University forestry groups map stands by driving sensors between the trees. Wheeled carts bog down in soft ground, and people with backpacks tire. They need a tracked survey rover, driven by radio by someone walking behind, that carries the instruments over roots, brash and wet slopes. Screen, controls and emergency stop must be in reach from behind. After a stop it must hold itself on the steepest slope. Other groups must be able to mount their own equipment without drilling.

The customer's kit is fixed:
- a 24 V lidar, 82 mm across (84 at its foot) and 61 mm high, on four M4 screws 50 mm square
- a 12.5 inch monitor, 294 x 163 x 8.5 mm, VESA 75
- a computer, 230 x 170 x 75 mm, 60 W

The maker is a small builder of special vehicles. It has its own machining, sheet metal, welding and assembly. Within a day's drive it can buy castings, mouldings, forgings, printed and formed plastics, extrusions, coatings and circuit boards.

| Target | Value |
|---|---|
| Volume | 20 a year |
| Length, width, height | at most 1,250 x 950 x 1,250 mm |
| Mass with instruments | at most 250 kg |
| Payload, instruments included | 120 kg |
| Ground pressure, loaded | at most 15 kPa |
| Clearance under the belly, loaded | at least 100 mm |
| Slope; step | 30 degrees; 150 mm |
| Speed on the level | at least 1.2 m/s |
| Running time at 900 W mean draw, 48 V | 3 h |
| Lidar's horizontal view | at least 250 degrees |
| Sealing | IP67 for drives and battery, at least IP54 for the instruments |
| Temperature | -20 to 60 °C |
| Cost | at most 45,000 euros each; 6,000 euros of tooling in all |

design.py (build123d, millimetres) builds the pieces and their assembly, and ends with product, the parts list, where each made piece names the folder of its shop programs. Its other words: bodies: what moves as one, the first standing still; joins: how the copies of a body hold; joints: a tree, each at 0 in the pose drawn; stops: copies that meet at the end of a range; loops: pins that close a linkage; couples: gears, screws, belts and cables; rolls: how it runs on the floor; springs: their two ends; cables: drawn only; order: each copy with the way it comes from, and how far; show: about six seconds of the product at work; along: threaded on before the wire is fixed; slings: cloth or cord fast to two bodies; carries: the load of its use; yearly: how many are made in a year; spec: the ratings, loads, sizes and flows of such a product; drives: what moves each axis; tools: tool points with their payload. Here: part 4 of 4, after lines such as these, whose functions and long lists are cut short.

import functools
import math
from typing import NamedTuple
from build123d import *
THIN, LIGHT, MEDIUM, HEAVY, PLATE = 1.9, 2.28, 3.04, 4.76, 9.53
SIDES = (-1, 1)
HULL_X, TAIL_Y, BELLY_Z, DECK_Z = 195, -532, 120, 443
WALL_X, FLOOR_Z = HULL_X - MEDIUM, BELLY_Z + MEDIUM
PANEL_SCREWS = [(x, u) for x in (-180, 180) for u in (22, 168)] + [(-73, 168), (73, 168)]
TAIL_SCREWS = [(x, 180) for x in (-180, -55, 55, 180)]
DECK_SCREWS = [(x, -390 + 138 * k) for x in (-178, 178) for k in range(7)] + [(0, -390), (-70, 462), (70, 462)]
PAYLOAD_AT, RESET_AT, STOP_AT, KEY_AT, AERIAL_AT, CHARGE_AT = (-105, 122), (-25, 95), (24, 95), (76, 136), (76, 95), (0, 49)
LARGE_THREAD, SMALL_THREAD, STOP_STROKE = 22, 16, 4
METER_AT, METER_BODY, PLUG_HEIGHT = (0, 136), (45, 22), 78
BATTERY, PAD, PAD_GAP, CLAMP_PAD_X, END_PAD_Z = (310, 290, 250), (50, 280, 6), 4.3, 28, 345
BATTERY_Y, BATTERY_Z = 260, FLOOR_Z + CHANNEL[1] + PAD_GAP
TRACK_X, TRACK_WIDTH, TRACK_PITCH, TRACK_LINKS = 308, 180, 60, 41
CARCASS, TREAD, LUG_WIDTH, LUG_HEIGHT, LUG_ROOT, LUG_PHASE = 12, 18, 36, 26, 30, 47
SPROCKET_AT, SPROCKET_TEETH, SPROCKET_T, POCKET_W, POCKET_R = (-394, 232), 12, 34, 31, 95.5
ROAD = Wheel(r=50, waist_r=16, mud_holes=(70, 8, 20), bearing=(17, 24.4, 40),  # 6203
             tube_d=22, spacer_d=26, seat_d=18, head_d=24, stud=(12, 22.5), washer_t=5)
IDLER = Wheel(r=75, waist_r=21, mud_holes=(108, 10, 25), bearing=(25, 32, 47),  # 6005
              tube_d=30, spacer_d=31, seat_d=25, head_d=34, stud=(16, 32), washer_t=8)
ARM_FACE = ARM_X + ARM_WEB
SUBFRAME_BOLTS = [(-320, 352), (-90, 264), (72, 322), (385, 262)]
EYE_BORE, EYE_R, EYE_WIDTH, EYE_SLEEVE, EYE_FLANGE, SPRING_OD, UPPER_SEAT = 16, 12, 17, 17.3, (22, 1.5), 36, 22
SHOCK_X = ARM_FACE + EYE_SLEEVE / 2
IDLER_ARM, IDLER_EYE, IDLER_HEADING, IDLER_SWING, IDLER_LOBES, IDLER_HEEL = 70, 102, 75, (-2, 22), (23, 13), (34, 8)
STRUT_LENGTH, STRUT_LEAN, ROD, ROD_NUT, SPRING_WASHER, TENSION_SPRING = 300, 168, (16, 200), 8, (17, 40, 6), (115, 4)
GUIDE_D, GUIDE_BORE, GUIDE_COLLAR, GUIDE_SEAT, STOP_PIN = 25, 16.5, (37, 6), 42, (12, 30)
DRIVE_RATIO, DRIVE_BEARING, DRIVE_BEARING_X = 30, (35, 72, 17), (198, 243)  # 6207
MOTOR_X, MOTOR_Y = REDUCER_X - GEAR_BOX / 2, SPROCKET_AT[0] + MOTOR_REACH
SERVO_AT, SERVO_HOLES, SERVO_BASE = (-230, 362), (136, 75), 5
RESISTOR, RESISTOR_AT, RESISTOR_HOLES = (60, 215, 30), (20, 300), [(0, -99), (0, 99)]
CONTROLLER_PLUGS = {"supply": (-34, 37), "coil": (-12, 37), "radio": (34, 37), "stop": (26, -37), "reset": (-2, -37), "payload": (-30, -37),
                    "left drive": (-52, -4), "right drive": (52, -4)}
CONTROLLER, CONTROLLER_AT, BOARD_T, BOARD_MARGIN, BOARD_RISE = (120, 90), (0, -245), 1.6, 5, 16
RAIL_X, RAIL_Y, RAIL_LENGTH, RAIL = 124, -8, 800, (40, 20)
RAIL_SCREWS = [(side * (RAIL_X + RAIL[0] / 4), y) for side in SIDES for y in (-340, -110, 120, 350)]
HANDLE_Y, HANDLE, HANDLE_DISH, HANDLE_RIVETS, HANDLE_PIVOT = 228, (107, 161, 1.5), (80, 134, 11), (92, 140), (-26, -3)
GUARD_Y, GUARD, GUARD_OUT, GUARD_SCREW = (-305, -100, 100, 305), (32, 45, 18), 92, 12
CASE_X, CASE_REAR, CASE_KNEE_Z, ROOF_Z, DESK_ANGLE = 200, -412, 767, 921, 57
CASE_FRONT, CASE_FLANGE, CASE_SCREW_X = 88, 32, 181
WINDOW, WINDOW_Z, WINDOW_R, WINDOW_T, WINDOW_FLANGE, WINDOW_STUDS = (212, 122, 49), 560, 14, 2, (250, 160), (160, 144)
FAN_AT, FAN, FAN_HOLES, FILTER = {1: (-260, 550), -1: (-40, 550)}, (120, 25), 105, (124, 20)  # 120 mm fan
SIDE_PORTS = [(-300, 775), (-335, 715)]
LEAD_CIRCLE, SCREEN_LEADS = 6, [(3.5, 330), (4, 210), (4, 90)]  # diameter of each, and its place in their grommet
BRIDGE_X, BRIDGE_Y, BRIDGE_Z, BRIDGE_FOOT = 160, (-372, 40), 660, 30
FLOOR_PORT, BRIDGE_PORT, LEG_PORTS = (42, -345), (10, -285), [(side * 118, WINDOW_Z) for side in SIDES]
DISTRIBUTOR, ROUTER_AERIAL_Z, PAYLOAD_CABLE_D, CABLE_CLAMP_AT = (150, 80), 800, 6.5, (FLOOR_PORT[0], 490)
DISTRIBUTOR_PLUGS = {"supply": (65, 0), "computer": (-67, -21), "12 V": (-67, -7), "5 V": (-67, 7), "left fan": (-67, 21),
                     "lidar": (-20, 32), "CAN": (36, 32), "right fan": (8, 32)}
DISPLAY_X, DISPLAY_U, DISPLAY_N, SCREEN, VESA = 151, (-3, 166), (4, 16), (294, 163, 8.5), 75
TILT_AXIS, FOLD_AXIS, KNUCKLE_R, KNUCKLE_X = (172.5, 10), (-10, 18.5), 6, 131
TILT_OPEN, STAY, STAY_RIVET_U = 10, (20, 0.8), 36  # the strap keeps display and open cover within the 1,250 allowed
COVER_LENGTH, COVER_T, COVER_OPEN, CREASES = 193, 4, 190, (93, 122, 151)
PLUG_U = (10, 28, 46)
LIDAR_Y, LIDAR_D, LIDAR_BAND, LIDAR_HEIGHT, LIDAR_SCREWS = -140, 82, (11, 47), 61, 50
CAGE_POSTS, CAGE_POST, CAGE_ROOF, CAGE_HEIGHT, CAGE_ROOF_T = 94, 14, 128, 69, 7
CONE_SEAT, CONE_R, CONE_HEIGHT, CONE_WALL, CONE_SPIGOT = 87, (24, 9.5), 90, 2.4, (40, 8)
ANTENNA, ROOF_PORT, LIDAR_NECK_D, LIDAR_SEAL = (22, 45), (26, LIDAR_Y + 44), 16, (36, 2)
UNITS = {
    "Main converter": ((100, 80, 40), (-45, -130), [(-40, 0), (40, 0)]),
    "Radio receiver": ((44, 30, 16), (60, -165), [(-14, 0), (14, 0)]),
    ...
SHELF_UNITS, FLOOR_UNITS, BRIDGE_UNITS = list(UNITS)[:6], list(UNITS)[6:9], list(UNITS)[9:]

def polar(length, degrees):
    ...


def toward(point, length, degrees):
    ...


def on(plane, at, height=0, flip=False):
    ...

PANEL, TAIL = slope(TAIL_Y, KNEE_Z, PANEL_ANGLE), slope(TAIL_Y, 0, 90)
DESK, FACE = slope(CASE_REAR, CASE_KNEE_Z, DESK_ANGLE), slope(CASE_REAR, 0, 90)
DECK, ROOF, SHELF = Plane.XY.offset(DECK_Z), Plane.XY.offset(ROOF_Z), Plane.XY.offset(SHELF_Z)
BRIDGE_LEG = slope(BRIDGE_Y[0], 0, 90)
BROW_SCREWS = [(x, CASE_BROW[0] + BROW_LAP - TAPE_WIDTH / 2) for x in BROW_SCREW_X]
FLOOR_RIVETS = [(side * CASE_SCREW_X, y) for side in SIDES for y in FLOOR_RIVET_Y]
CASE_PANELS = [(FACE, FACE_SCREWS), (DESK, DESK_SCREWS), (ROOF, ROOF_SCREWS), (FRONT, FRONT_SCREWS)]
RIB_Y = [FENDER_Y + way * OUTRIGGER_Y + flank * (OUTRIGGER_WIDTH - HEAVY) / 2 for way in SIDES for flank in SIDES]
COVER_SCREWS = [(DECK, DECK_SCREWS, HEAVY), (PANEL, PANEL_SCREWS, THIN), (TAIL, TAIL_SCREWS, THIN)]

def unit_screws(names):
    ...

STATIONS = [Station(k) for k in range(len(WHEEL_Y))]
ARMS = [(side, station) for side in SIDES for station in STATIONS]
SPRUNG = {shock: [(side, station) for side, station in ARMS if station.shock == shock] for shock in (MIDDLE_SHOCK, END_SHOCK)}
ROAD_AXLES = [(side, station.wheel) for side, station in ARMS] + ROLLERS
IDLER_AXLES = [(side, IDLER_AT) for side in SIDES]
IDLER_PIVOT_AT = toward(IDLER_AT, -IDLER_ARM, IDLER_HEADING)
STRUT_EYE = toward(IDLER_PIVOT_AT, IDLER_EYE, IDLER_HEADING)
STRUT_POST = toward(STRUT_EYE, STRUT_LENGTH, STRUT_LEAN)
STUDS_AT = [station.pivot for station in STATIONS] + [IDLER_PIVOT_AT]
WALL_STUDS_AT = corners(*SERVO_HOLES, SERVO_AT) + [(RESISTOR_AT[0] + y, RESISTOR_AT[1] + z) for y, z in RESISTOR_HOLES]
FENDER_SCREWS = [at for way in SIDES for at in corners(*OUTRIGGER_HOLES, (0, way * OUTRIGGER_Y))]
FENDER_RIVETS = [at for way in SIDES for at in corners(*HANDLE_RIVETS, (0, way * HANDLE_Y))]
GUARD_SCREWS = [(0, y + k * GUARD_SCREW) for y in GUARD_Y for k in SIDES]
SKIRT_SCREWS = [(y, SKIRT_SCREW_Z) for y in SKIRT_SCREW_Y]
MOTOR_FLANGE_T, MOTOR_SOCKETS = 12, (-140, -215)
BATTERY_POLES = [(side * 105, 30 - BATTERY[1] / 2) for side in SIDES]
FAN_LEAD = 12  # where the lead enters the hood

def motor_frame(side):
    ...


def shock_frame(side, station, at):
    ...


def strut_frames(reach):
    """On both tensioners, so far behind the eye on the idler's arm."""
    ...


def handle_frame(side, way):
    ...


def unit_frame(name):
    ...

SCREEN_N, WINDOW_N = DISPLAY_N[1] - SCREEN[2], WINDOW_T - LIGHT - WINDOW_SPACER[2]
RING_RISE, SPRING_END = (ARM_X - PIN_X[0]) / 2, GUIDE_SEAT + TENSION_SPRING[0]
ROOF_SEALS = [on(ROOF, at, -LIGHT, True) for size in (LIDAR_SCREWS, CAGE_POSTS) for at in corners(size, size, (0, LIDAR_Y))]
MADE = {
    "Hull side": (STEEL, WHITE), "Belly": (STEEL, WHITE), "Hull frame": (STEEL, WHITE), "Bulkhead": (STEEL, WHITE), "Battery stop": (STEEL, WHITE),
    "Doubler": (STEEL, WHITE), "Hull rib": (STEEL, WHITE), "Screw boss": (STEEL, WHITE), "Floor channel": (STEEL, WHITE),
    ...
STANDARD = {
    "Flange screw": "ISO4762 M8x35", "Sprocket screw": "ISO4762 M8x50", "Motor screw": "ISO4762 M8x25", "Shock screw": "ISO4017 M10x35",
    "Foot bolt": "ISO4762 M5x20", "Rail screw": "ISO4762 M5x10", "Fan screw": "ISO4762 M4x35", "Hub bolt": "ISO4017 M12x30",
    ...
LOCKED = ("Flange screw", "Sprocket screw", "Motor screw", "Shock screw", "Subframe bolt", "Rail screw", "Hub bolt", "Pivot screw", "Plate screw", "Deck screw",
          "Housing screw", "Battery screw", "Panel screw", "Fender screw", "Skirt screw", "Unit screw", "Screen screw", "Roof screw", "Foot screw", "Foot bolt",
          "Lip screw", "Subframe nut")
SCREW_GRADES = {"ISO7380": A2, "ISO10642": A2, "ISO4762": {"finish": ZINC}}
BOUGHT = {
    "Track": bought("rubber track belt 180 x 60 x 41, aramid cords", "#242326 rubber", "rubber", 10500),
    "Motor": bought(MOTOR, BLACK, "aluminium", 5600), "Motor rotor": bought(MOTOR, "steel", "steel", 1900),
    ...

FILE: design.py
PIECES = {**{name: {"folder": name.lower().replace(" ", "_"), "material": material, "finish": finish} for name, (material, finish) in MADE.items()},
          **{name: {"bought": size + " with thread lock" * (name in LOCKED), **SCREW_GRADES.get(size.split()[0], {})} for name, size in STANDARD.items()}, **BOUGHT}


def some(name, first, count=1):
    return [f"{name}-{first + k}" for k in range(count)]


def share(name, index, count=1):
    """The copies of a piece that fall to the index-th of several like assemblies."""
    return some(name, index * count + 1, count)


def one(name, index=0):
    return f"{name}-{index + 1}"


def point(place, *at):
    return [round(v, 3) for v in (place * Pos(*at)).position] if at else [round(v, 3) for v in place.position]


X, Y, Z = (1, 0, 0), (0, 1, 0), (0, 0, 1)
HANDS = ("left", "right")
bodies, joints, joins, couples, loops, stops, springs, drives, order = {"hull": []}, [], [], [], [], [], [], [], []


def joint(name, kind, parent, members, at, axis, **more):
    bodies[name] = members
    joints.append({"name": name, "type": kind, "on": parent, "moves": name, "at": list(at), "axis": list(axis), **more})


def join(how, base, others):
    joins.extend([other, base, how] for other in others)


def minus(way):
    return [-v for v in way]


def put(names, way=None, travel=30, **more):
    names = [names] if isinstance(names, str) else names
    return {"put": names, **({"from": [round(v, 5) for v in way], "travel": travel} if way else {}), **more}


def group(name, *steps):
    return {"group": name, "steps": list(steps)}


def eye_mount(n):
    """The sleeve and the screw that hold the n-th shock absorber or tensioner to its arm."""
    return [share(name, n, 2)[1] for name in ("Eye sleeve", "Shock screw")]


def wheel(kind, n, name, parent, hand):
    """Joint, couple and assembly of the n-th road wheel or idler."""
    disc, tube, prefix, axles = ("Road wheel", "Bearing spacer", "Wheel", ROAD_AXLES) if kind == ROAD else ("Idler wheel", "Idler tube", "Idler", IDLER_AXLES)
    (side, at), (disc, tube, washer, nut) = axles[n], (one(piece, n) for piece in (disc, tube, f"{prefix} washer", f"{prefix} nut"))
    out, inner, outer = (side, 0, 0), share(f"{prefix} bearing inner", n, 2), share(f"{prefix} bearing outer", n, 2)
    joint(name, "hinge", parent, [disc, *outer], (side * TRACK_X, *at), minus(X))
    bodies[parent] += [*inner, tube, washer, nut]
    join("press", disc, outer)
    couples.append({"follows": name, "drive": f"{hand} sprocket", "between": [disc, one("Sprocket", HANDS.index(hand))], "belt": one("Track", HANDS.index(hand))})
    order.extend([group(name, put(disc), put([inner[0], outer[0]], minus(out), 20), put(tube, out, 90), put([inner[1], outer[1]], out, 20)),
                  put(f"@{name}", out, 170), put(washer, out, 35), put(nut, out, 30)])


# The hull is welded first, with closed seams all round, and coated as one.
bosses = [some("Screw boss", 1 + sum(len(screws) for _, screws, _ in COVER_SCREWS[:k]), len(COVER_SCREWS[k][1])) for k in range(len(COVER_SCREWS))]
join("weld", "Belly-1", ["Hull frame-1", *some("Bulkhead", 1, 2), *some("Floor channel", 1, 2), *some("Battery stop", 1, 2), *some("Doubler", 1, 2)])
join("weld", "Hull frame-1", [*sum(bosses, []), *some("Doubler", 1, 2), *some("Hull rib", 1, 2 * len(RIB_Y))])
for k, (side, hand) in enumerate(zip(SIDES, HANDS)):
    inside = [one("Doubler", k), *share("Hull rib", k, len(RIB_Y))]
    join("weld", one("Hull side", k), ["Belly-1", "Hull frame-1", *some("Bulkhead", 1, 2), *share("Outrigger", k, 2), *inside])
    join("press", one("Hull side", k), share("Servo stud", k, len(WALL_STUDS_AT)))
    join("weld", one("Bulkhead", k), some("Floor channel", 1, 2))
    join("press", one("Bulkhead", k), share("Bulkhead nut", k, 2))
    order += [group(f"{hand} side", put(one("Hull side", k)), put(share("Servo stud", k, len(WALL_STUDS_AT)), (side, 0, 0), 20), put(inside, (-side, 0, 0))),
              group(f"bulkhead {k + 1}", put(one("Bulkhead", k)), put(share("Bulkhead nut", k, 2), minus(Z), 8))]
order += [group("frame", put("Hull frame-1"), *[put(names, plane.z_dir, 20) for names, (plane, _, _) in zip(bosses, COVER_SCREWS)]),
          put("Belly-1"), put(some("Floor channel", 1, 2) + some("Battery stop", 1, 2), Z), put("@bulkhead 1", Z), put("@bulkhead 2", Z), put("@frame", X, 400),
          put("@left side", minus(X), 40), put("@right side", X, 40), put(share("Outrigger", 0, 2), minus(X)), put(share("Outrigger", 1, 2), X),
          put("Vent-1", Y), put("Vent nut-1", path=[[0, -78, 0], [110, 0, 0], [0, 0, 200]])]

# Running gear. Each stud and bolt through the hull has a bonded seal, under a blind cap nut or under its own head.
for k, (side, hand) in enumerate(zip(SIDES, HANDS)):
    out, count, pivots = (side, 0, 0), len(STATIONS), len(STUDS_AT)
    posts, pins = share("Shock post", k, pivots) + share("Roller axle", k, 2), [*share("Pivot pin", k, count), one("Idler pin", k), one("Stop pin", k)]
    join("weld", one("Subframe", k), posts)
    join("press", one("Subframe", k), pins)
    inward, lift = [-side * 50, 0, 0], [0, 0, 330]
    order += [group(f"{hand} subframe", put(one("Subframe", k)), put(posts, out), put(pins, out, 40)), put(f"@{hand} subframe", out, 60)]
    for *others, front in (share("Stud seal", k, pivots), share("Subframe nut", k, pivots)):
        order += [put(others, path=[inward, lift]), put(front, path=[inward, [0, -25, 0], lift])]
    order += [put(share(name, k, len(SUBFRAME_BOLTS)), path=[inward, lift]) for name in ("Bolt seal", "Subframe bolt")]

    # Final drive. Motor and reducer are bolted together on the bench; the shaft and the housing's pilot then carry them. The hub goes on warm.
    sprocket, rotor = f"{hand} sprocket", f"{hand} rotor"
    shaft, housing, hub = one("Output shaft", k), one("Bearing housing", k), one("Sprocket hub", k)
    inner, outer = share("Output bearing inner", k, 2), share("Output bearing outer", k, 2)
    joint(sprocket, "hinge", "hull", [shaft, hub, *inner, *share("Sprocket screw", k, 6), *share("Sprocket sleeve", k, 6), *[one(name, k) for name in (
        "Shaft spacer", "Shaft locknut", "Reducer key", "Hub key", "Sprocket", "Sprocket ring", "Hub cap", "Hub bolt", "Reducer output")]], (side * TRACK_X, *SPROCKET_AT), minus(X))
    joint(rotor, "hinge", "hull", [one("Motor rotor", k), one("Reducer input", k)], point(motor_frame(side)), (0, side, 0))
    couples.append({"follows": rotor, "drive": sprocket, "ratio": DRIVE_RATIO, "between": [one("Reducer input", k), one("Reducer output", k)], "unit": True})
    # 720 mm of belt a turn: 1.5 m/s is 3750 rpm at the motor, which gives its rated torque up to 1.2 m/s.
    drives.append({"joint": sprocket, "by": [one("Motor", k), one("Motor rotor", k)], "rated": 144, "peak": 360, "speed": 750, "brake": True})
    join("press", shaft, [*inner, hub])
    join("press", housing, [one("Shaft seal", k)])
    key_way = (0, *polar(1, 180 - LUG_PHASE))
    order += [group(f"{hand} shaft", put(shaft), put([inner[1], outer[1]], minus(out), 160), put([one("Shaft spacer", k), one("Housing spacer", k)], minus(out), 140),
                    put([inner[0], outer[0]], minus(out), 110), put(one("Shaft locknut", k), minus(out), 100), put([one("Reducer key", k), one("Hub key", k)], key_way, 10)),
              group(f"{hand} cartridge", put(housing), put(f"@{hand} shaft", out, 170), put(one("Circlip", k), out, 70), put(one("Shaft seal", k), out, 70),
                    put(one("Flange O-ring", k), minus(out), 100)),
              group(f"{hand} gearmotor", put([one(name, k) for name in ("Reducer", "Reducer output", "Reducer input")]),
                    put([one("Motor", k), one("Motor rotor", k)], Y, 50), put(share("Motor screw", k, 4), Y, 250)),
              put(f"@{hand} cartridge", out, 110), put(f"@{hand} gearmotor", path=[[-side * 80, 0, 0], [0, 100, 0], [0, 0, 300]]),
              put(share("Flange seal", k, 6), out, 5), put(share("Flange screw", k, 6), out, 40),
              put(hub, out, 100), put(one("Hub cap", k), out, 10), put(one("Hub bolt", k), out, 35)]

    # Swing arms, which the ground lifts against their shock absorbers. Each pivot is packed with grease between its two O-rings.
    for i, s in enumerate(STATIONS):
        n, arm, damper, rod = k * count + i, f"{hand} arm {i + 1}", f"{hand} damper {i + 1}", f"{hand} rod {i + 1}"
        bushes, rings, up = share("Arm bush", n, 2), share("Arm O-ring", n, 2), (0, *polar(1, s.lean))
        case, piston, coil = (one(f"{s.shock.name} {part}", SPRUNG[s.shock].index((side, s))) for part in ("damper", "rod", "spring"))
        joint(arm, "hinge", "hull", [one("Swing arm", n), *bushes, one("Wheel axle", n), one("Axle spacer", n), *eye_mount(k * pivots + i)],
              (side * ARM_FACE, *s.pivot), (s.way, 0, 0), range=list(s.shock.swing), holds_by="load")
        joint(damper, "hinge", "hull", [case, coil], (side * SHOCK_X, *s.post), X)
        joint(rod, "slide", damper, [piston], (side * SHOCK_X, *s.eye), up)
        loops.append({"between": [rod, arm], "at": [side * SHOCK_X, *s.eye], "axis": list(X)})
        stops += [{"joint": arm, "at": end, "between": [piston, case]} for end in s.shock.swing]
        springs.append({"copy": coil, "from": [damper, point(shock_frame(side, s, s.post), 0, 0, -UPPER_SEAT)],
                        "to": [rod, point(shock_frame(side, s, s.eye), 0, 0, s.shock.seat)]})
        join("press", one("Swing arm", n), [*bushes, one("Wheel axle", n)])
        order += [group(arm, put(one("Swing arm", n)), put(bushes[0], minus(out), 20), put(bushes[1], out, 20), put(one("Wheel axle", n), minus(out), 165)),
                  put(rings[0], out, 60), put(f"@{arm}", out, 60), put(rings[1], out, 150), put([case, piston, coil], out, 150)]

    # Idler arm and tensioner
    arm, rod, guide, back = f"{hand} idler arm", f"{hand} tension screw", f"{hand} idler slide", (0, *polar(1, STRUT_LEAN))
    lever, axle, screw, washer, coil, tube = (one(name, k) for name in ("Idler arm", "Idler axle", "Tension screw", "Seat washer", "Idler spring", "Spring guide"))
    bushes, rings, nuts = (share(name, k, 2) for name in ("Idler bush", "Idler O-ring", "Tension nut"))
    joint(arm, "hinge", "hull", [lever, *bushes, axle, one("Idler spacer", k), *eye_mount(k * pivots + count)], (side * ARM_FACE, *IDLER_PIVOT_AT), minus(X),
          range=list(IDLER_SWING))
    joint(rod, "hinge", "hull", [screw, *nuts, washer, coil], (side * SHOCK_X, *STRUT_POST), X)
    joint(guide, "slide", rod, [tube], (side * SHOCK_X, *STRUT_EYE), back)
    loops.append({"between": [guide, arm], "at": [side * SHOCK_X, *STRUT_EYE], "axis": list(X)})
    stops += [{"joint": arm, "at": end, "between": pair} for end, pair in zip(IDLER_SWING, ([tube, washer], [lever, one("Stop pin", k)]))]
    springs.append({"copy": coil, "from": [rod, point(strut_frames(SPRING_END)[k])], "to": [guide, point(strut_frames(GUIDE_SEAT)[k])]})
    join("press", lever, [*bushes, axle])
    order += [group(arm, put(lever), put(bushes[0], minus(out), 20), put(bushes[1], out, 20), put(axle, minus(out), 170)),
              put(rings[0], out, 60), put(f"@{arm}", out, 60), put(rings[1], out, 150),
              group(f"{hand} tensioner", put(screw), *[put(name, minus(back), 170) for name in (nuts[1], nuts[0], washer, coil, tube)]), put(f"@{hand} tensioner", out, 150),
              put(share("Pivot washer", k, pivots) + share("Eye sleeve", k, 2 * pivots), out, 150),
              put(share("Pivot screw", k, pivots) + share("Shock screw", k, 2 * pivots), out, 170),
              put([*share("Axle spacer", k, count), one("Idler spacer", k)], out, 150), put(one("Sprocket", k), out, 90),
              put(share("Sprocket sleeve", k, 6), out, 90), put(one("Sprocket ring", k), out, 50), put(share("Sprocket screw", k, 6), out, 100)]

    # Wheels, then the belt. With the idler folded back and the end wheels jacked up, the endless belt goes over sprocket, rollers and road wheels,
    # and last over the idler; the tension nuts are then run up with an open spanner from under the skirt
    for i in range(count):
        wheel(ROAD, k * count + i, f"{hand} wheel {i + 1}", f"{hand} arm {i + 1}", hand)
    for i in range(2):
        wheel(ROAD, len(ARMS) + 2 * k + i, f"{hand} roller {i + 1}", "hull", hand)
    wheel(IDLER, k, f"{hand} idler", arm, hand)
    order.append(put(one("Track", k), in_place="wound"))

# Electrics in the hull; the battery goes in last
unit_count = [len(unit_screws(names)) for names in (SHELF_UNITS, FLOOR_UNITS, BRIDGE_UNITS)]
panel_out, desk_out = tuple(PANEL.z_dir), tuple(DESK.z_dir)
join("press", "Equipment plate-1", share("Board standoff", 0, 4) + some("Plate nut", 1, 2))
join("glue", "Battery clamp-1", share("Battery pad", 1, 2))
for k, side in enumerate(SIDES):
    join("glue", one("Floor channel", k), [one("Battery pad", k)])
    join("glue", one("Bulkhead", k), [share("Battery pad", 2, 2)[k]])
    order += [put([one("Servo drive", k), one("Brake resistor", k)], path=[[-side * 50, 0, 0], [0, 0, 260]]),
              put(share("Servo nut", k, len(WALL_STUDS_AT)), path=[[-side * 60, 0, 0], [0, 0, 260]])]
order += [group("electrics", put("Equipment plate-1"), put(share("Board standoff", 0, 4), minus(Z)), put(some("Plate nut", 1, 2), minus(Y), 8),
                put([one(name) for name in SHELF_UNITS] + ["Controller board-1"], Z), put(some("Unit screw", 1, unit_count[0]), minus(Z), 12), put(share("Board screw", 0, 4), Z, 12)),
          put("@electrics", path=[[0, 0, 35], [0, -35, 0], [0, 0, 130]]), put(some("Plate screw", 1, 2), Z, 15), put(some("Plate screw", 3, 2), Y, 15),
          put(share("Battery pad", 0, 2) + share("Battery pad", 2, 2), Z, 330), put("Battery-1", Z, 330),
          group("clamp", put("Battery clamp-1"), put(share("Battery pad", 1, 2), minus(Z))),
          put("@clamp", Z, 80), put(some("Battery screw", 1, 4), Z, 15)]

# Rear panel
joint("stop button", "slide", "hull", ["Stop button-1"], point(on(PANEL, STOP_AT)), minus(panel_out), range=[0, STOP_STROKE], holds_by=["Stop button-1", "Stop switch-1"])
stops.append({"joint": "stop button", "at": STOP_STROKE, "between": ["Stop button-1", "Stop switch-1"]})
join("snap", "Rear panel-1", ["Volt meter-1"])
join("press", "Payload socket-1", ["Payload plug-1"])  # it is held by its push-pull latch
order += [group("controls", put("Rear panel-1"), put(["Stop switch-1", "Stop button-1"], panel_out, 50),
                put(["Payload socket-1", "Key switch-1", "Charge socket-1", "Reset button-1", "Volt meter-1", "Aerial-1"], panel_out, 50),
                put(some("Large panel nut", 1, 4) + some("Small panel nut", 1, 2), minus(panel_out), 45)),
          put("Panel gasket-1", panel_out), put("Tail gasket-1", minus(Y)), put("@controls", panel_out, 70),
          put(some("Panel screw", 1, len(PANEL_SCREWS)), panel_out, 15), put(some("Panel screw", len(PANEL_SCREWS) + 1, len(TAIL_SCREWS)), minus(Y), 15)]

# Deck and fenders
for k in range(2):
    join("press", one("Deck rail", k), share("Rail cap", k, 2))
    order.append(group(f"rail {k + 1}", put(one("Deck rail", k)), put([*share("Slot nut", k, 4), *some("Slot nut", len(RAIL_SCREWS) + 1, 4)[k::2]], minus(Y), RAIL_LENGTH),
                       put(share("Rail cap", k, 2)[0], minus(Y), 12), put(share("Rail cap", k, 2)[1], Y, 12)))
order += [group("deck", put("Deck lid-1"), put("@rail 1", Z), put("@rail 2", Z), put(some("Rail seal", 1, len(RAIL_SCREWS)), minus(Z), 5),
                put(some("Rail screw", 1, len(RAIL_SCREWS)), minus(Z), 15)),
          put("Deck gasket-1", Z), put("@deck", Z), put(some("Deck screw", 1, len(DECK_SCREWS)), Z, 15)]
for k, (side, hand) in enumerate(zip(SIDES, HANDS)):
    out, fender, trims = (side, 0, 0), one("Fender", k), share("Fender trim", k, 2)
    join("press", fender, share("Skirt nut", k, len(SKIRT_SCREWS)) + share("Clinch stud", k, 4))
    for i, way in enumerate(SIDES):
        n = 2 * k + i
        joint(f"handle {n + 1}", "hinge", "hull", [one("Handle bail", n)], point(handle_frame(side, way), HANDLE_PIVOT[0], 0, HANDLE_PIVOT[1]), (0, -side, 0),
              range=[0, 90], holds_by="hand")
    order += [group(f"{hand} fender", put(fender), put(share("Skirt nut", k, len(SKIRT_SCREWS)), minus(out), 8), put(share("Clinch stud", k, 4), Z, 20),
                    put(share("Guard block", k, len(GUARD_Y)), (side, 0, 1)), put(share("Guard screw", k, len(GUARD_SCREWS)), (-side, 0, -1), 18),
                    *[put([one("Handle dish", n), one("Handle bail", n)], Z) for n in (2 * k, 2 * k + 1)], put(share("Handle rivet", k, len(FENDER_RIVETS)), Z, 12),
                    put(trims, minus(Z), 50), put(share("Stud nut", k, 4), minus(Z), 12)),
              put(f"@{hand} fender", Z, 80), put(share("Fender screw", k, len(FENDER_SCREWS)), Z, 15),
              put(one("Skirt", k), out), put(share("Skirt screw", k, len(SKIRT_SCREWS)), out, 15)]

# Instrument housing
for k, (side, hand) in enumerate(zip(SIDES, HANDS)):
    out, wall, nuts = (side, 0, 0), f"{hand.capitalize()} wall-1", [some("Wall nut", 4 * panel + 2 * k + 1, 2) for panel in range(len(CASE_PANELS))]
    join("press", wall, sum(nuts, []))
    order.append(group(f"{hand} wall", put(wall), *[put(pair, minus(plane.z_dir), 8) for pair, (plane, _) in zip(nuts, CASE_PANELS)],
                       put(one("Fan filter", k), out), put(one("Fan", k), minus(out), 40), put(share("Fan screw", k, 4), minus(out), 40), *[put(["Lead grommet-1", "Fan grommet-1"], out, 10)] * k))
join("press", "Right wall-1", ["Lead grommet-1"])
join("press", "Bridge-1", share("Board standoff", 1, 4))
brow_nuts, brow_screws = (some(name, 4 * len(CASE_PANELS) + 1, len(BROW_SCREWS)) for name in ("Wall nut", "Housing screw"))
join("press", "Housing face-1", some("Bracket nut", 1, 4) + share("Clinch stud", 2, 4) + brow_nuts)
join("press", "Housing floor-1", some("Floor nut", 1, 2))
join("glue", "Housing face-1", [*some("Face tape", 1, 2), "Sill tape-1"])
join("glue", "Housing floor-1", ["Sill tape-2"])
join("press", "Lidar cage-1", some("Cage insert", 1, 4))  # they are melted in
join("glue", "Housing roof-1", ["Lidar seal-1", *some("Roof tape", 1, 2), "Brow tape-1"])
join("glue", "Lidar cage-1", ["Satellite antenna-1", "Cone-1"])
join("press", "Screen-1", some("Screen plug", 1, 3))
for k in range(2):
    join("press", one("Display bracket", k), [one("Tilt barrel", k)])
join("press", "Display cover-1", some("Fold barrel", 1, 2))
hinge_shafts = some("Tilt shaft", 1, 2) + some("Fold shaft", 1, 2)
join("press", "Display shell-1", hinge_shafts)
joint("display tilt", "hinge", "hull", ["Display shell-1", "Screen-1", *some("Screen screw", 1, 4), *some("Screen plug", 1, 3), *hinge_shafts],
      point(on(DESK, (0, TILT_AXIS[0]), TILT_AXIS[1])), minus(X), range=[0, TILT_OPEN], holds_by=["Tilt barrel-1", "Tilt shaft-1"])
joint("cover fold", "hinge", "display tilt", ["Display cover-1", *some("Fold barrel", 1, 2)],
      point(on(DESK, (0, FOLD_AXIS[0]), FOLD_AXIS[1])), minus(X), range=[-12, COVER_OPEN], holds_by=["Fold barrel-1", "Fold shaft-1"])
order += [group("bridge", put("Bridge-1"), put([*share("Board standoff", 1, 4), "Cable clamp-1"], Y),
                put([*some("Bridge grommet", 1, 2), "Distribution board-1", "Cable screw-1"], minus(Y), 15), put(share("Board screw", 1, 4), minus(Y), 12),
                put([one(name) for name in BRIDGE_UNITS], Z), put(some("Unit screw", sum(unit_count[:2]) + 1, unit_count[2]), minus(Z), 12)),
          group("cage", put("Lidar cage-1"), put(some("Cage insert", 1, 4), minus(Z), 12), put("Satellite antenna-1", Z), put("Cone-1", Z, 60)),
          group("roof", put("Housing roof-1"), put("Roof grommet-1", Z, 10), put(["Lidar-1", "Lidar window-1"], Z), put("@cage", Z, 80),
                put(["Lidar seal-1", *some("Roof seal", 1, len(ROOF_SEALS))], minus(Z), 12), put(some("Roof screw", 1, len(ROOF_SEALS)), minus(Z), 15),
                put("Aerial-2", Y), put("Small panel nut-3", minus(Y), 25), put(some("Roof tape", 1, 2), (0, -1, -1)), put("Brow tape-1", minus(Z))),
          group("display", put("Display shell-1"), put("Screen-1", desk_out), put(some("Screen screw", 1, 4), minus(desk_out), 12),
                put("Stay strap-1", in_place="threaded"),  # it goes on unfolded, under one of these screws
                put("Display cover-1", desk_out), put(["Fold barrel-1", "Fold shaft-1"], minus(X), 40), put(["Fold barrel-2", "Fold shaft-2"], X, 40)),
          group("face", put("Housing face-1"), put(share("Clinch stud", 2, 4), minus(Y), 20), put(some("Bracket nut", 1, 4), minus(desk_out), 8),
                put(brow_nuts, minus(Z), 8), put(some("Face tape", 1, 2), minus(desk_out)), put("Sill tape-1", Y),
                put("Window gasket-1", Y, 20), put("Window-1", Y, 60), put(some("Window spacer", 1, 4), Y, 15), put(some("Window washer", 1, 4), Y, 15), put(share("Stud nut", 2, 4), Y, 15),
                put(some("Display bracket", 1, 2), desk_out), put(some("Bracket screw", 1, 4), desk_out, 15), put("@display", desk_out),
                put(["Tilt barrel-1", "Tilt shaft-1"], minus(X), 40), put(["Tilt barrel-2", "Tilt shaft-2"], X, 40), put("Stay rivet-1", minus(desk_out), 10)),
          group("housing", put("Housing floor-1"), put(some("Floor nut", 1, 2), minus(Z), 8), put("Sill tape-2", Z),
                put("@left wall", Z), put("@right wall", Z), put(some("Floor rivet", 1, len(FLOOR_RIVETS)), minus(Z), 12),
                put("Floor grommet-1", Z, 10), put([one(name) for name in FLOOR_UNITS], Z, 470), put(some("Unit screw", unit_count[0] + 1, unit_count[1]), minus(Z), 12),
                put("@bridge", Z, 470), put(some("Housing foot", 1, 2), minus(Z)), put(some("Foot screw", 1, 4), Z, 15),
                put("@roof", (0, 1, 1), 60), put(share("Housing screw", 2, 4), Z, 15), put(share("Housing screw", 3, 4), Y, 15),
                put("@face", minus(Y), 40), put(share("Housing screw", 0, 4), minus(Y), 15), put(share("Housing screw", 1, 4), desk_out, 15),
                put(brow_screws, Z, 15), put(some("Screen plug", 1, 3), X, 15)),
          put("@housing", Z, 40), put("Foot bolt-1", minus(X), 22), put("Foot bolt-2", X, 22),
          put(some("Lip washer", 1, 2), Z, 10), put(some("Lip screw", 1, 2), Z, 15), put("Payload plug-1", panel_out)]



RED, DARK, GREY, BLUE, YELLOW = "#b8201a plastic", "black rubber", "#a9adb3 plastic", "#2a5fb0 plastic", "#d8b21c plastic"
KEEP = None


def cable(d, finish, route, bend=3.5, first="hull"):
    """Straight runs from corner to corner, joined by bends of so many diameters. KEEP carries a coordinate on."""
    path = []
    for corner in route:
        path.append(Vector(*[tuple(path[-1])[k] if v is KEEP else v for k, v in enumerate(corner)]))
    ways = [(b - a).normalized() for a, b in zip(path, path[1:])]
    stations = [(path[0], ways[0])]
    for corner, before, after in zip(path[1:], ways, ways[1:]):
        reach = bend * d * math.tan(math.radians(before.get_angle(after)) / 2)
        stations += [(corner - before * reach, before), (corner + after * reach, after)]
    stations.append((path[-1], ways[-1]))
    return {"d": d, "finish": finish,
            "through": [["hull" if k else first, [round(v, 2) for v in at], [round(v, 4) for v in way]] for k, (at, way) in enumerate(stations)]}


def rise(terminal, z):
    return [terminal, (KEEP, KEEP, z)]


def onto(*ends):
    """On at the same height to above the first of ends, and down to it."""
    return [(*ends[0][:2], KEEP), *ends]


def top_of(name, x=0, y=0):
    return point(unit_frame(name), x, y, UNITS[name][0][2])


def socket(name, way, offset=0, height=12, lead=22):
    """The last two corners of a cable that enters the side of a unit which looks along way."""
    (length, width, _), (x, y, z) = UNITS[name][0], point(unit_frame(name))
    x, y = x + way[0] * length / 2 + abs(way[1]) * offset, y + way[1] * width / 2 + abs(way[0]) * offset
    return [(x + way[0] * lead, y + way[1] * lead, z + height), (x, y, z + height)]


def behind(at, depth, lead, across=0):
    """From the back of a control in the rear panel."""
    return [point(on(PANEL, (at[0] + across, at[1]), -depth - reach)) for reach in (0, lead)]


def controller(plug):
    return point(on(SHELF, CONTROLLER_AT, BOARD_RISE + BOARD_T), *CONTROLLER_PLUGS[plug], 0)


def distributor(plug):
    return point(on(BRIDGE_LEG, (0, WINDOW_Z), BOARD_RISE - LIGHT + BOARD_T), *DISTRIBUTOR_PLUGS[plug], 4)


def servo(side, terminal, x):
    """From a terminal of a servo drive, inward to x."""
    y, z = {"minus": (42, 30), "plus": (26, 30), "encoder": (40, -30), "stop": (22, -30), "brake": (2, -30), "W": (-12, -30), "V": (-20, -30), "U": (-28, -30),
            "CAN": (-42, -30)}[terminal]
    return [(side * (WALL_X - 40), SERVO_AT[0] + y, SERVO_AT[1] + z), (x, KEEP, KEEP)]


def pole(side, across, lead):
    """The last two corners of a cable to a terminal block of the battery."""
    x, y, z = BATTERY_POLES[side > 0][0] + across, BATTERY_Y + BATTERY_POLES[0][1] - 15, BATTERY_Z + BATTERY[2] + 12
    return [(x, y - lead, z), (x, y, z)]


def motor_socket(side, k, back=0, down=0, out=0):
    return (side * (MOTOR_X + out), MOTOR_Y - MOTOR_SOCKETS[k] - back, SPROCKET_AT[1] + 82 - down)


def motor_lead(side, terminal, inward, down, out):
    return [*servo(side, terminal, side * (inward + out)), *[motor_socket(side, 0, back, down, out) for back in (56, 14)]]


def resistor_lead(side):
    """From the front end of a servo drive, round two ribs of the hull."""
    x, start, end = side * (WALL_X - 22), SERVO_AT[0] + SERVO_HOLES[0] / 2 - 9, RESISTOR_AT[0] - RESISTOR[0] / 2
    return [(x, start, SERVO_AT[1]), (KEEP, start + 10, KEEP), (x - side * 18, start + 30, KEEP), (KEEP, end - 30, KEEP), (x, end - 10, KEEP), (KEEP, end, KEEP)]


def tunnel(plug, across, up):
    """From the distribution board's left edge through the bridge's left port."""
    x, z = LEG_PORTS[0][0] + across, LEG_PORTS[0][1] + up
    return [distributor(plug), (-80, KEEP, KEEP), (x, KEEP, z), (KEEP, BRIDGE_Y[0] + 28, KEEP)]


def port_place(column, row):
    return BRIDGE_PORT[0] + 7.5 * column, BRIDGE_PORT[1] + 7.5 * row


def riser(column, row, z):
    """From the computer's rear face up through the bridge's hand hole."""
    x, y = port_place(column, row)
    return [socket("Computer", minus(Y), x, 30 + 14 * row)[1], (KEEP, y, KEEP), (KEEP, KEEP, z)]

def screen_lead(k, reach, inside):
    """From a plug in the screen round the housing's corner, and in through the upper side port."""
    plug = point(on(DESK, (SCREEN[0] / 2 + 28, PLUG_U[k]), SCREEN_N + SCREEN[2] / 2))
    return [plug, (reach, KEEP, KEEP), (KEEP, *toward(SIDE_PORTS[0], LEAD_CIRCLE / 2, SCREEN_LEADS[k][1])), (inside, KEEP, KEEP)]


def bight(column, row, z=740):
    """A loose loop over the bridge, then down to the computer."""
    y = port_place(column, row)[1]
    return [(KEEP, y + 125, KEEP), (KEEP, KEEP, z), (KEEP, y, KEEP), *retraced(riser(column, row, z))]


def retraced(route):
    known = []
    for corner in route:
        known.append([known[-1][k] if v is KEEP else v for k, v in enumerate(corner)])
    return known[::-1]


PLUG_OUTLET = point(on(PANEL, (PAYLOAD_AT[0] + 36, PAYLOAD_AT[1]), PLUG_HEIGHT))
ON_DECK, IN_WINDOW = DECK_Z + 3.5, distributor("supply")[1]

# Supply rails
#   48 V, 100 A fuse: battery > fuse block > contactor > both servo drives (40 A each, 100 A peak); each feeds its motor and encoder,
#     and its chopper burns in the braking resistor what the battery cannot take back.
#   48 V, 10 A branch: fuse block > key switch > main converter and volt meter.
#   48 V, 20 A branch: charging socket > fuse block > battery.
#   24 V, 15 A: main converter > controller board (1 A: contactor coil, reset lamp, 5 V for the radio receiver) and branch fuse block.
#   24 V, 3 A branch: safety relay (2 A with both brakes). 24 V, 10 A branch: payload socket.
#   24 V in the housing: payload cable > distribution board > computer, lidar interface, both fans and two converters, each on its own fuse.
#   12 V, 5 A: router. 5 V, 5 A: screen. The CAN adapter, the inertial unit and the satellite receiver draw on the computer's USB.
# Stop circuit: the two contacts of the stop button are the two channels of the safety relay. Its contacts lie in the contactor's coil lead, in both
#   safe-torque-off inputs of the drives and in the 24 V of each brake, which never draws on a drive's own bus; the controller reads the sixth.
#   So the spring brakes close whatever the motors generate. The reset button lets the controller close the contactor again.
# CAN: both drives > controller board > payload socket > distribution board > CAN adapter > computer.
# Inside, the leads are tied into looms, with a service loop behind the rear panel and under the roof
CABLES = [
    # Traction, 16 and 10 mm2; motor phases, 10 mm2 each; brakes; braking resistors; encoders; CAN
    cable(8, RED, [pole(-1, 12, 0)[1], *onto(top_of("Fuse holder", -50))]),
    cable(8, RED, [*rise(top_of("Fuse holder", 36), 400), *onto(top_of("Contactor", -14))]),
    cable(6.5, RED, [*servo(-1, "plus", -90), *onto(top_of("Contactor", 11.5, -2.5))]),
    cable(6.5, RED, [*servo(1, "plus", 90), *onto(top_of("Contactor", 16.5, 2.5))]),
    cable(6.5, DARK, [*servo(-1, "minus", -115), (KEEP, -100, KEEP), (KEEP, -50, 422), (KEEP, 45, KEEP), (70, KEEP, KEEP), *pole(1, -12, 35)]),
    cable(6.5, DARK, [*servo(1, "minus", 117), (KEEP, 0, KEEP), *pole(1, 12, 60)]),
    *[cable(6.5, "#d9691e plastic", motor_lead(side, phase, 100, 14, out)) for side in SIDES for phase, out in zip("UVW", (-8, 0, 8))],
    *[cable(4, DARK, motor_lead(side, "brake", MOTOR_X, 4, 0)) for side in SIDES],
    *[cable(6, "#e8e6df plastic", resistor_lead(side)) for side in SIDES],
    *[cable(6, "#2f8a4a plastic", [*servo(side, "encoder", side * 120), (*motor_socket(side, 1)[:2], 342), motor_socket(side, 1)]) for side in SIDES],
    *[cable(4, GREY, [*servo(side, "CAN", side * 110), *onto(controller(f"{hand} drive"))]) for side, hand in zip(SIDES, HANDS)],
    # Key switch, converter, volt meter and charging
    cable(3, RED, [*behind(KEY_AT, 38, 18, -4), *onto(top_of("Fuse holder", 0, -8))]),
    cable(3, RED, [*behind(KEY_AT, 38, 32, 4), *onto(*socket("Main converter", X, 5, 15, 16))]),
    cable(3, DARK, [*retraced(pole(1, -3, 110)), (KEEP, -60, 346), (KEEP, -108, KEEP), *onto(*socket("Main converter", X, 20, 15, 16))]),
    cable(3.5, DARK, [*behind(METER_AT, 20, 22), *onto(*socket("Main converter", X, -10, 15, 16))]),
    cable(4, RED, [*behind(CHARGE_AT, 30, 24, -4), (-54, -385, KEEP), (KEEP, KEEP, 424), *onto(top_of("Fuse holder", -20, 8))]),
    cable(4, DARK, [*behind(CHARGE_AT, 30, 24, 4), (-46, -378, KEEP), (KEEP, KEEP, 425), (109, 20, KEEP), *pole(1, 4, 30)]),
    # Controller board
    cable(4.5, DARK, [socket("Main converter", minus(Y), 11, 31)[1], *onto(controller("supply"))]),
    cable(4, DARK, [*rise(controller("coil"), 336), (55, -140, KEEP), point(unit_frame("Contactor"), 0, -26, 39)]),
    cable(3, GREY, [*rise(controller("radio"), 328), *onto(top_of("Radio receiver", -8, -8))]),
    cable(2.8, DARK, [*behind(AERIAL_AT, 18, 22), *onto(top_of("Radio receiver", 12))]),
    cable(4.5, GREY, [*behind(RESET_AT, 30, 22), *onto(controller("reset"))]),
    cable(4, GREY, [*behind(PAYLOAD_AT, 24, 16, 5), *onto(controller("payload"))]),
    # Branch fuse block: its feed, and the payload's supply
    cable(6, RED, [*retraced(socket("Main converter", minus(X), 15, 22, 24)), *socket("Branch fuse holder", minus(X), 0, 22, 39)]),
    cable(6, DARK, [*behind(PAYLOAD_AT, 24, 30, -3), *onto(top_of("Branch fuse holder", -15))]),
    # Safety relay: stop button, supply, controller, and to each drive its torque-off and brake supply
    cable(5, YELLOW, [*behind(STOP_AT, 42, 18), (KEEP, -340, 384), *onto(top_of("Safety relay", 14))]),
    cable(4, RED, [*rise(top_of("Branch fuse holder", 22), 357), *onto(top_of("Safety relay", -28))]),
    cable(4, GREY, [*rise(controller("stop"), 356), (14, -130, KEEP), (KEEP, -10, KEEP), *onto(top_of("Safety relay", 14, -22))]),
    *[cable(5, YELLOW, [*servo(side, "stop", side * 110), *socket("Safety relay", (side, 0), 0, 35, 60)]) for side in SIDES],
    # Payload cable
    cable(PAYLOAD_CABLE_D, DARK, [PLUG_OUTLET, point(on(PANEL, (-50, 122), 76)), point(on(PANEL, (12, 137), 36)), point(on(PANEL, (37, 180), 15)), (FLOOR_PORT[0], -395, ON_DECK),
                      (*FLOOR_PORT, ON_DECK), (KEEP, KEEP, WINDOW_Z), (LEG_PORTS[1][0], KEEP, KEEP), (KEEP, IN_WINDOW, KEEP), distributor("supply")]),
    # Supplies in the housing
    cable(5, RED, [*tunnel("computer", 0, -9), (-140, -280, 545), *socket("Computer", minus(X), -60, 35, 28)]),
    cable(4, RED, [*tunnel("12 V", -9, -2), (-145, -328, KEEP), *socket("12 V converter", minus(X), -23, 12, 38)]),
    cable(4, RED, [*tunnel("5 V", 9, 2), *onto(*socket("5 V converter", minus(X), 0, 10))]),
    cable(3, DARK, [*tunnel("left fan", -2, 9), (14 - CASE_X, -150, 590), (KEEP, FAN_AT[-1][0] - FAN[0] / 2, KEEP)]),
    cable(4, DARK, [*rise(distributor("right fan"), SIDE_PORTS[1][1]), (150, SIDE_PORTS[1][0], KEEP), (CASE_X + 16, KEEP, KEEP),
                    (CASE_X + FAN_LEAD, FAN_AT[1][0], 640), (KEEP, KEEP, FAN_AT[1][1]), (CASE_X - LIGHT, KEEP, KEEP)]),
    cable(4, RED, [*rise(distributor("lidar"), 700), (-20, -150, KEEP), *onto(*socket("Lidar interface", minus(X), -20))]),
    cable(4, GREY, [*rise(distributor("CAN"), 674), *socket("CAN adapter", minus(Y), -15, 14, 36)]),
    cable(3.5, RED, [socket("12 V converter", X, port_place(0, -1)[1] - UNITS["12 V converter"][1][1], 8)[1], (*port_place(-1, -1), KEEP), (KEEP, KEEP, 684),
                     socket("Router", X, -18, 24)[1]]),
    # Data
    cable(5, BLUE, [*riser(-1, 0, 712), *onto(top_of("Router", 20, 10))]),
    cable(5, BLUE, [*riser(1, 1, 716), *onto(*socket("Lidar interface", minus(Y), 0, 14, 26))]),
    cable(4, DARK, [*riser(1, 0, 700), *onto(top_of("CAN adapter", -15))]),
    cable(4, DARK, [*riser(0, 1, 708), *onto(*socket("Inertial unit", minus(Y)))]),
    cable(4, DARK, [*riser(-1, 1, 724), *onto(*socket("Satellite receiver", minus(Y)))]),
    cable(6, DARK, [*rise(top_of("Lidar interface", -10), 790), *onto((0, LIDAR_Y, ROOF_Z - 10))]),
    cable(2.8, DARK, [*rise(top_of("Router", -20), ROUTER_AERIAL_Z), (0, -60, KEEP), (KEEP, CASE_FRONT - 18, KEEP)]),
    cable(2.8, DARK, [*rise(top_of("Satellite receiver"), 850), (*ROOF_PORT, KEEP), (KEEP, KEEP, ROOF_Z + CAGE_HEIGHT - 4), *onto((0, LIDAR_Y, ROOF_Z + CONE_SEAT))]),
    # Screen: supply, video and touch. As the display is raised, 25 mm of their slack slides out through the grommet.
    cable(SCREEN_LEADS[0][0], GREY, [*screen_lead(0, 226, 158), (KEEP, -165, KEEP), (KEEP, KEEP, 720), *onto(*socket("5 V converter", X, 0, 10, 34))], first="display tilt"),
    cable(SCREEN_LEADS[1][0], GREY, [*screen_lead(1, 216, 140), *bight(1, -1)], first="display tilt"),
    cable(SCREEN_LEADS[2][0], DARK, [*screen_lead(2, 221, 122), *bight(0, 0)], first="display tilt"),
]


def driving(seconds, left, right, bump=None):
    turn = 360 / (SPROCKET_TEETH * TRACK_PITCH)
    arms = {f"{hand} arm {i + 1}": 20 * (i + 1 == bump) for hand in HANDS for i in range(len(STATIONS))}
    return {"move": {"roll": (left + right) / 2, "left sprocket": left * turn, "right sprocket": right * turn, **arms}, "seconds": seconds, "steady": True}


show = [driving(1, 360, 360), driving(0.4, 540, 540, 5), driving(0.4, 720, 720, 4), driving(0.4, 900, 900, 2), driving(0.4, 1080, 1080),
        driving(1.2, 720, 1440), {"move": {"display tilt": TILT_OPEN}, "seconds": 0.7}, {"move": {"display tilt": 0, "cover fold": COVER_OPEN}, "seconds": 1.5}]

product = {
    "name": "Tracked forest survey rover",
    "yearly": 20,
    "pieces": PIECES,
    "bodies": bodies,
    "joins": joins,
    "joints": joints,
    "stops": stops,
    "loops": loops,
    "couples": couples,
    "springs": springs,
    "slings": [["Stay strap-1", "hull", "display tilt"]],
    "drives": drives,
    "rolls": {"along": list(Y), "wheels": [[f"{hand} wheel 3", share("Road wheel", k, len(STATIONS))[2]] for k, hand in enumerate(HANDS)]},
    "tools": [{"on": "Deck lid-1", "at": [0, 0, DECK_Z], "payload_kg": 120}],
    "carries": [{"on": some("Deck rail", 1, 2), "newtons": 1180}],
    "cables": CABLES,
    "order": order,
    "show": show,
    # The base is sealed to IP67, and only the housing with its fans is IP54
    "spec": {"size": [845, 1108, 1098], "grams": 200000, "volts": 48, "watts": 900, "run_hours": 3, "ip": 54, "use": "vehicle, outdoor", "celsius": [-20, 60]},
}
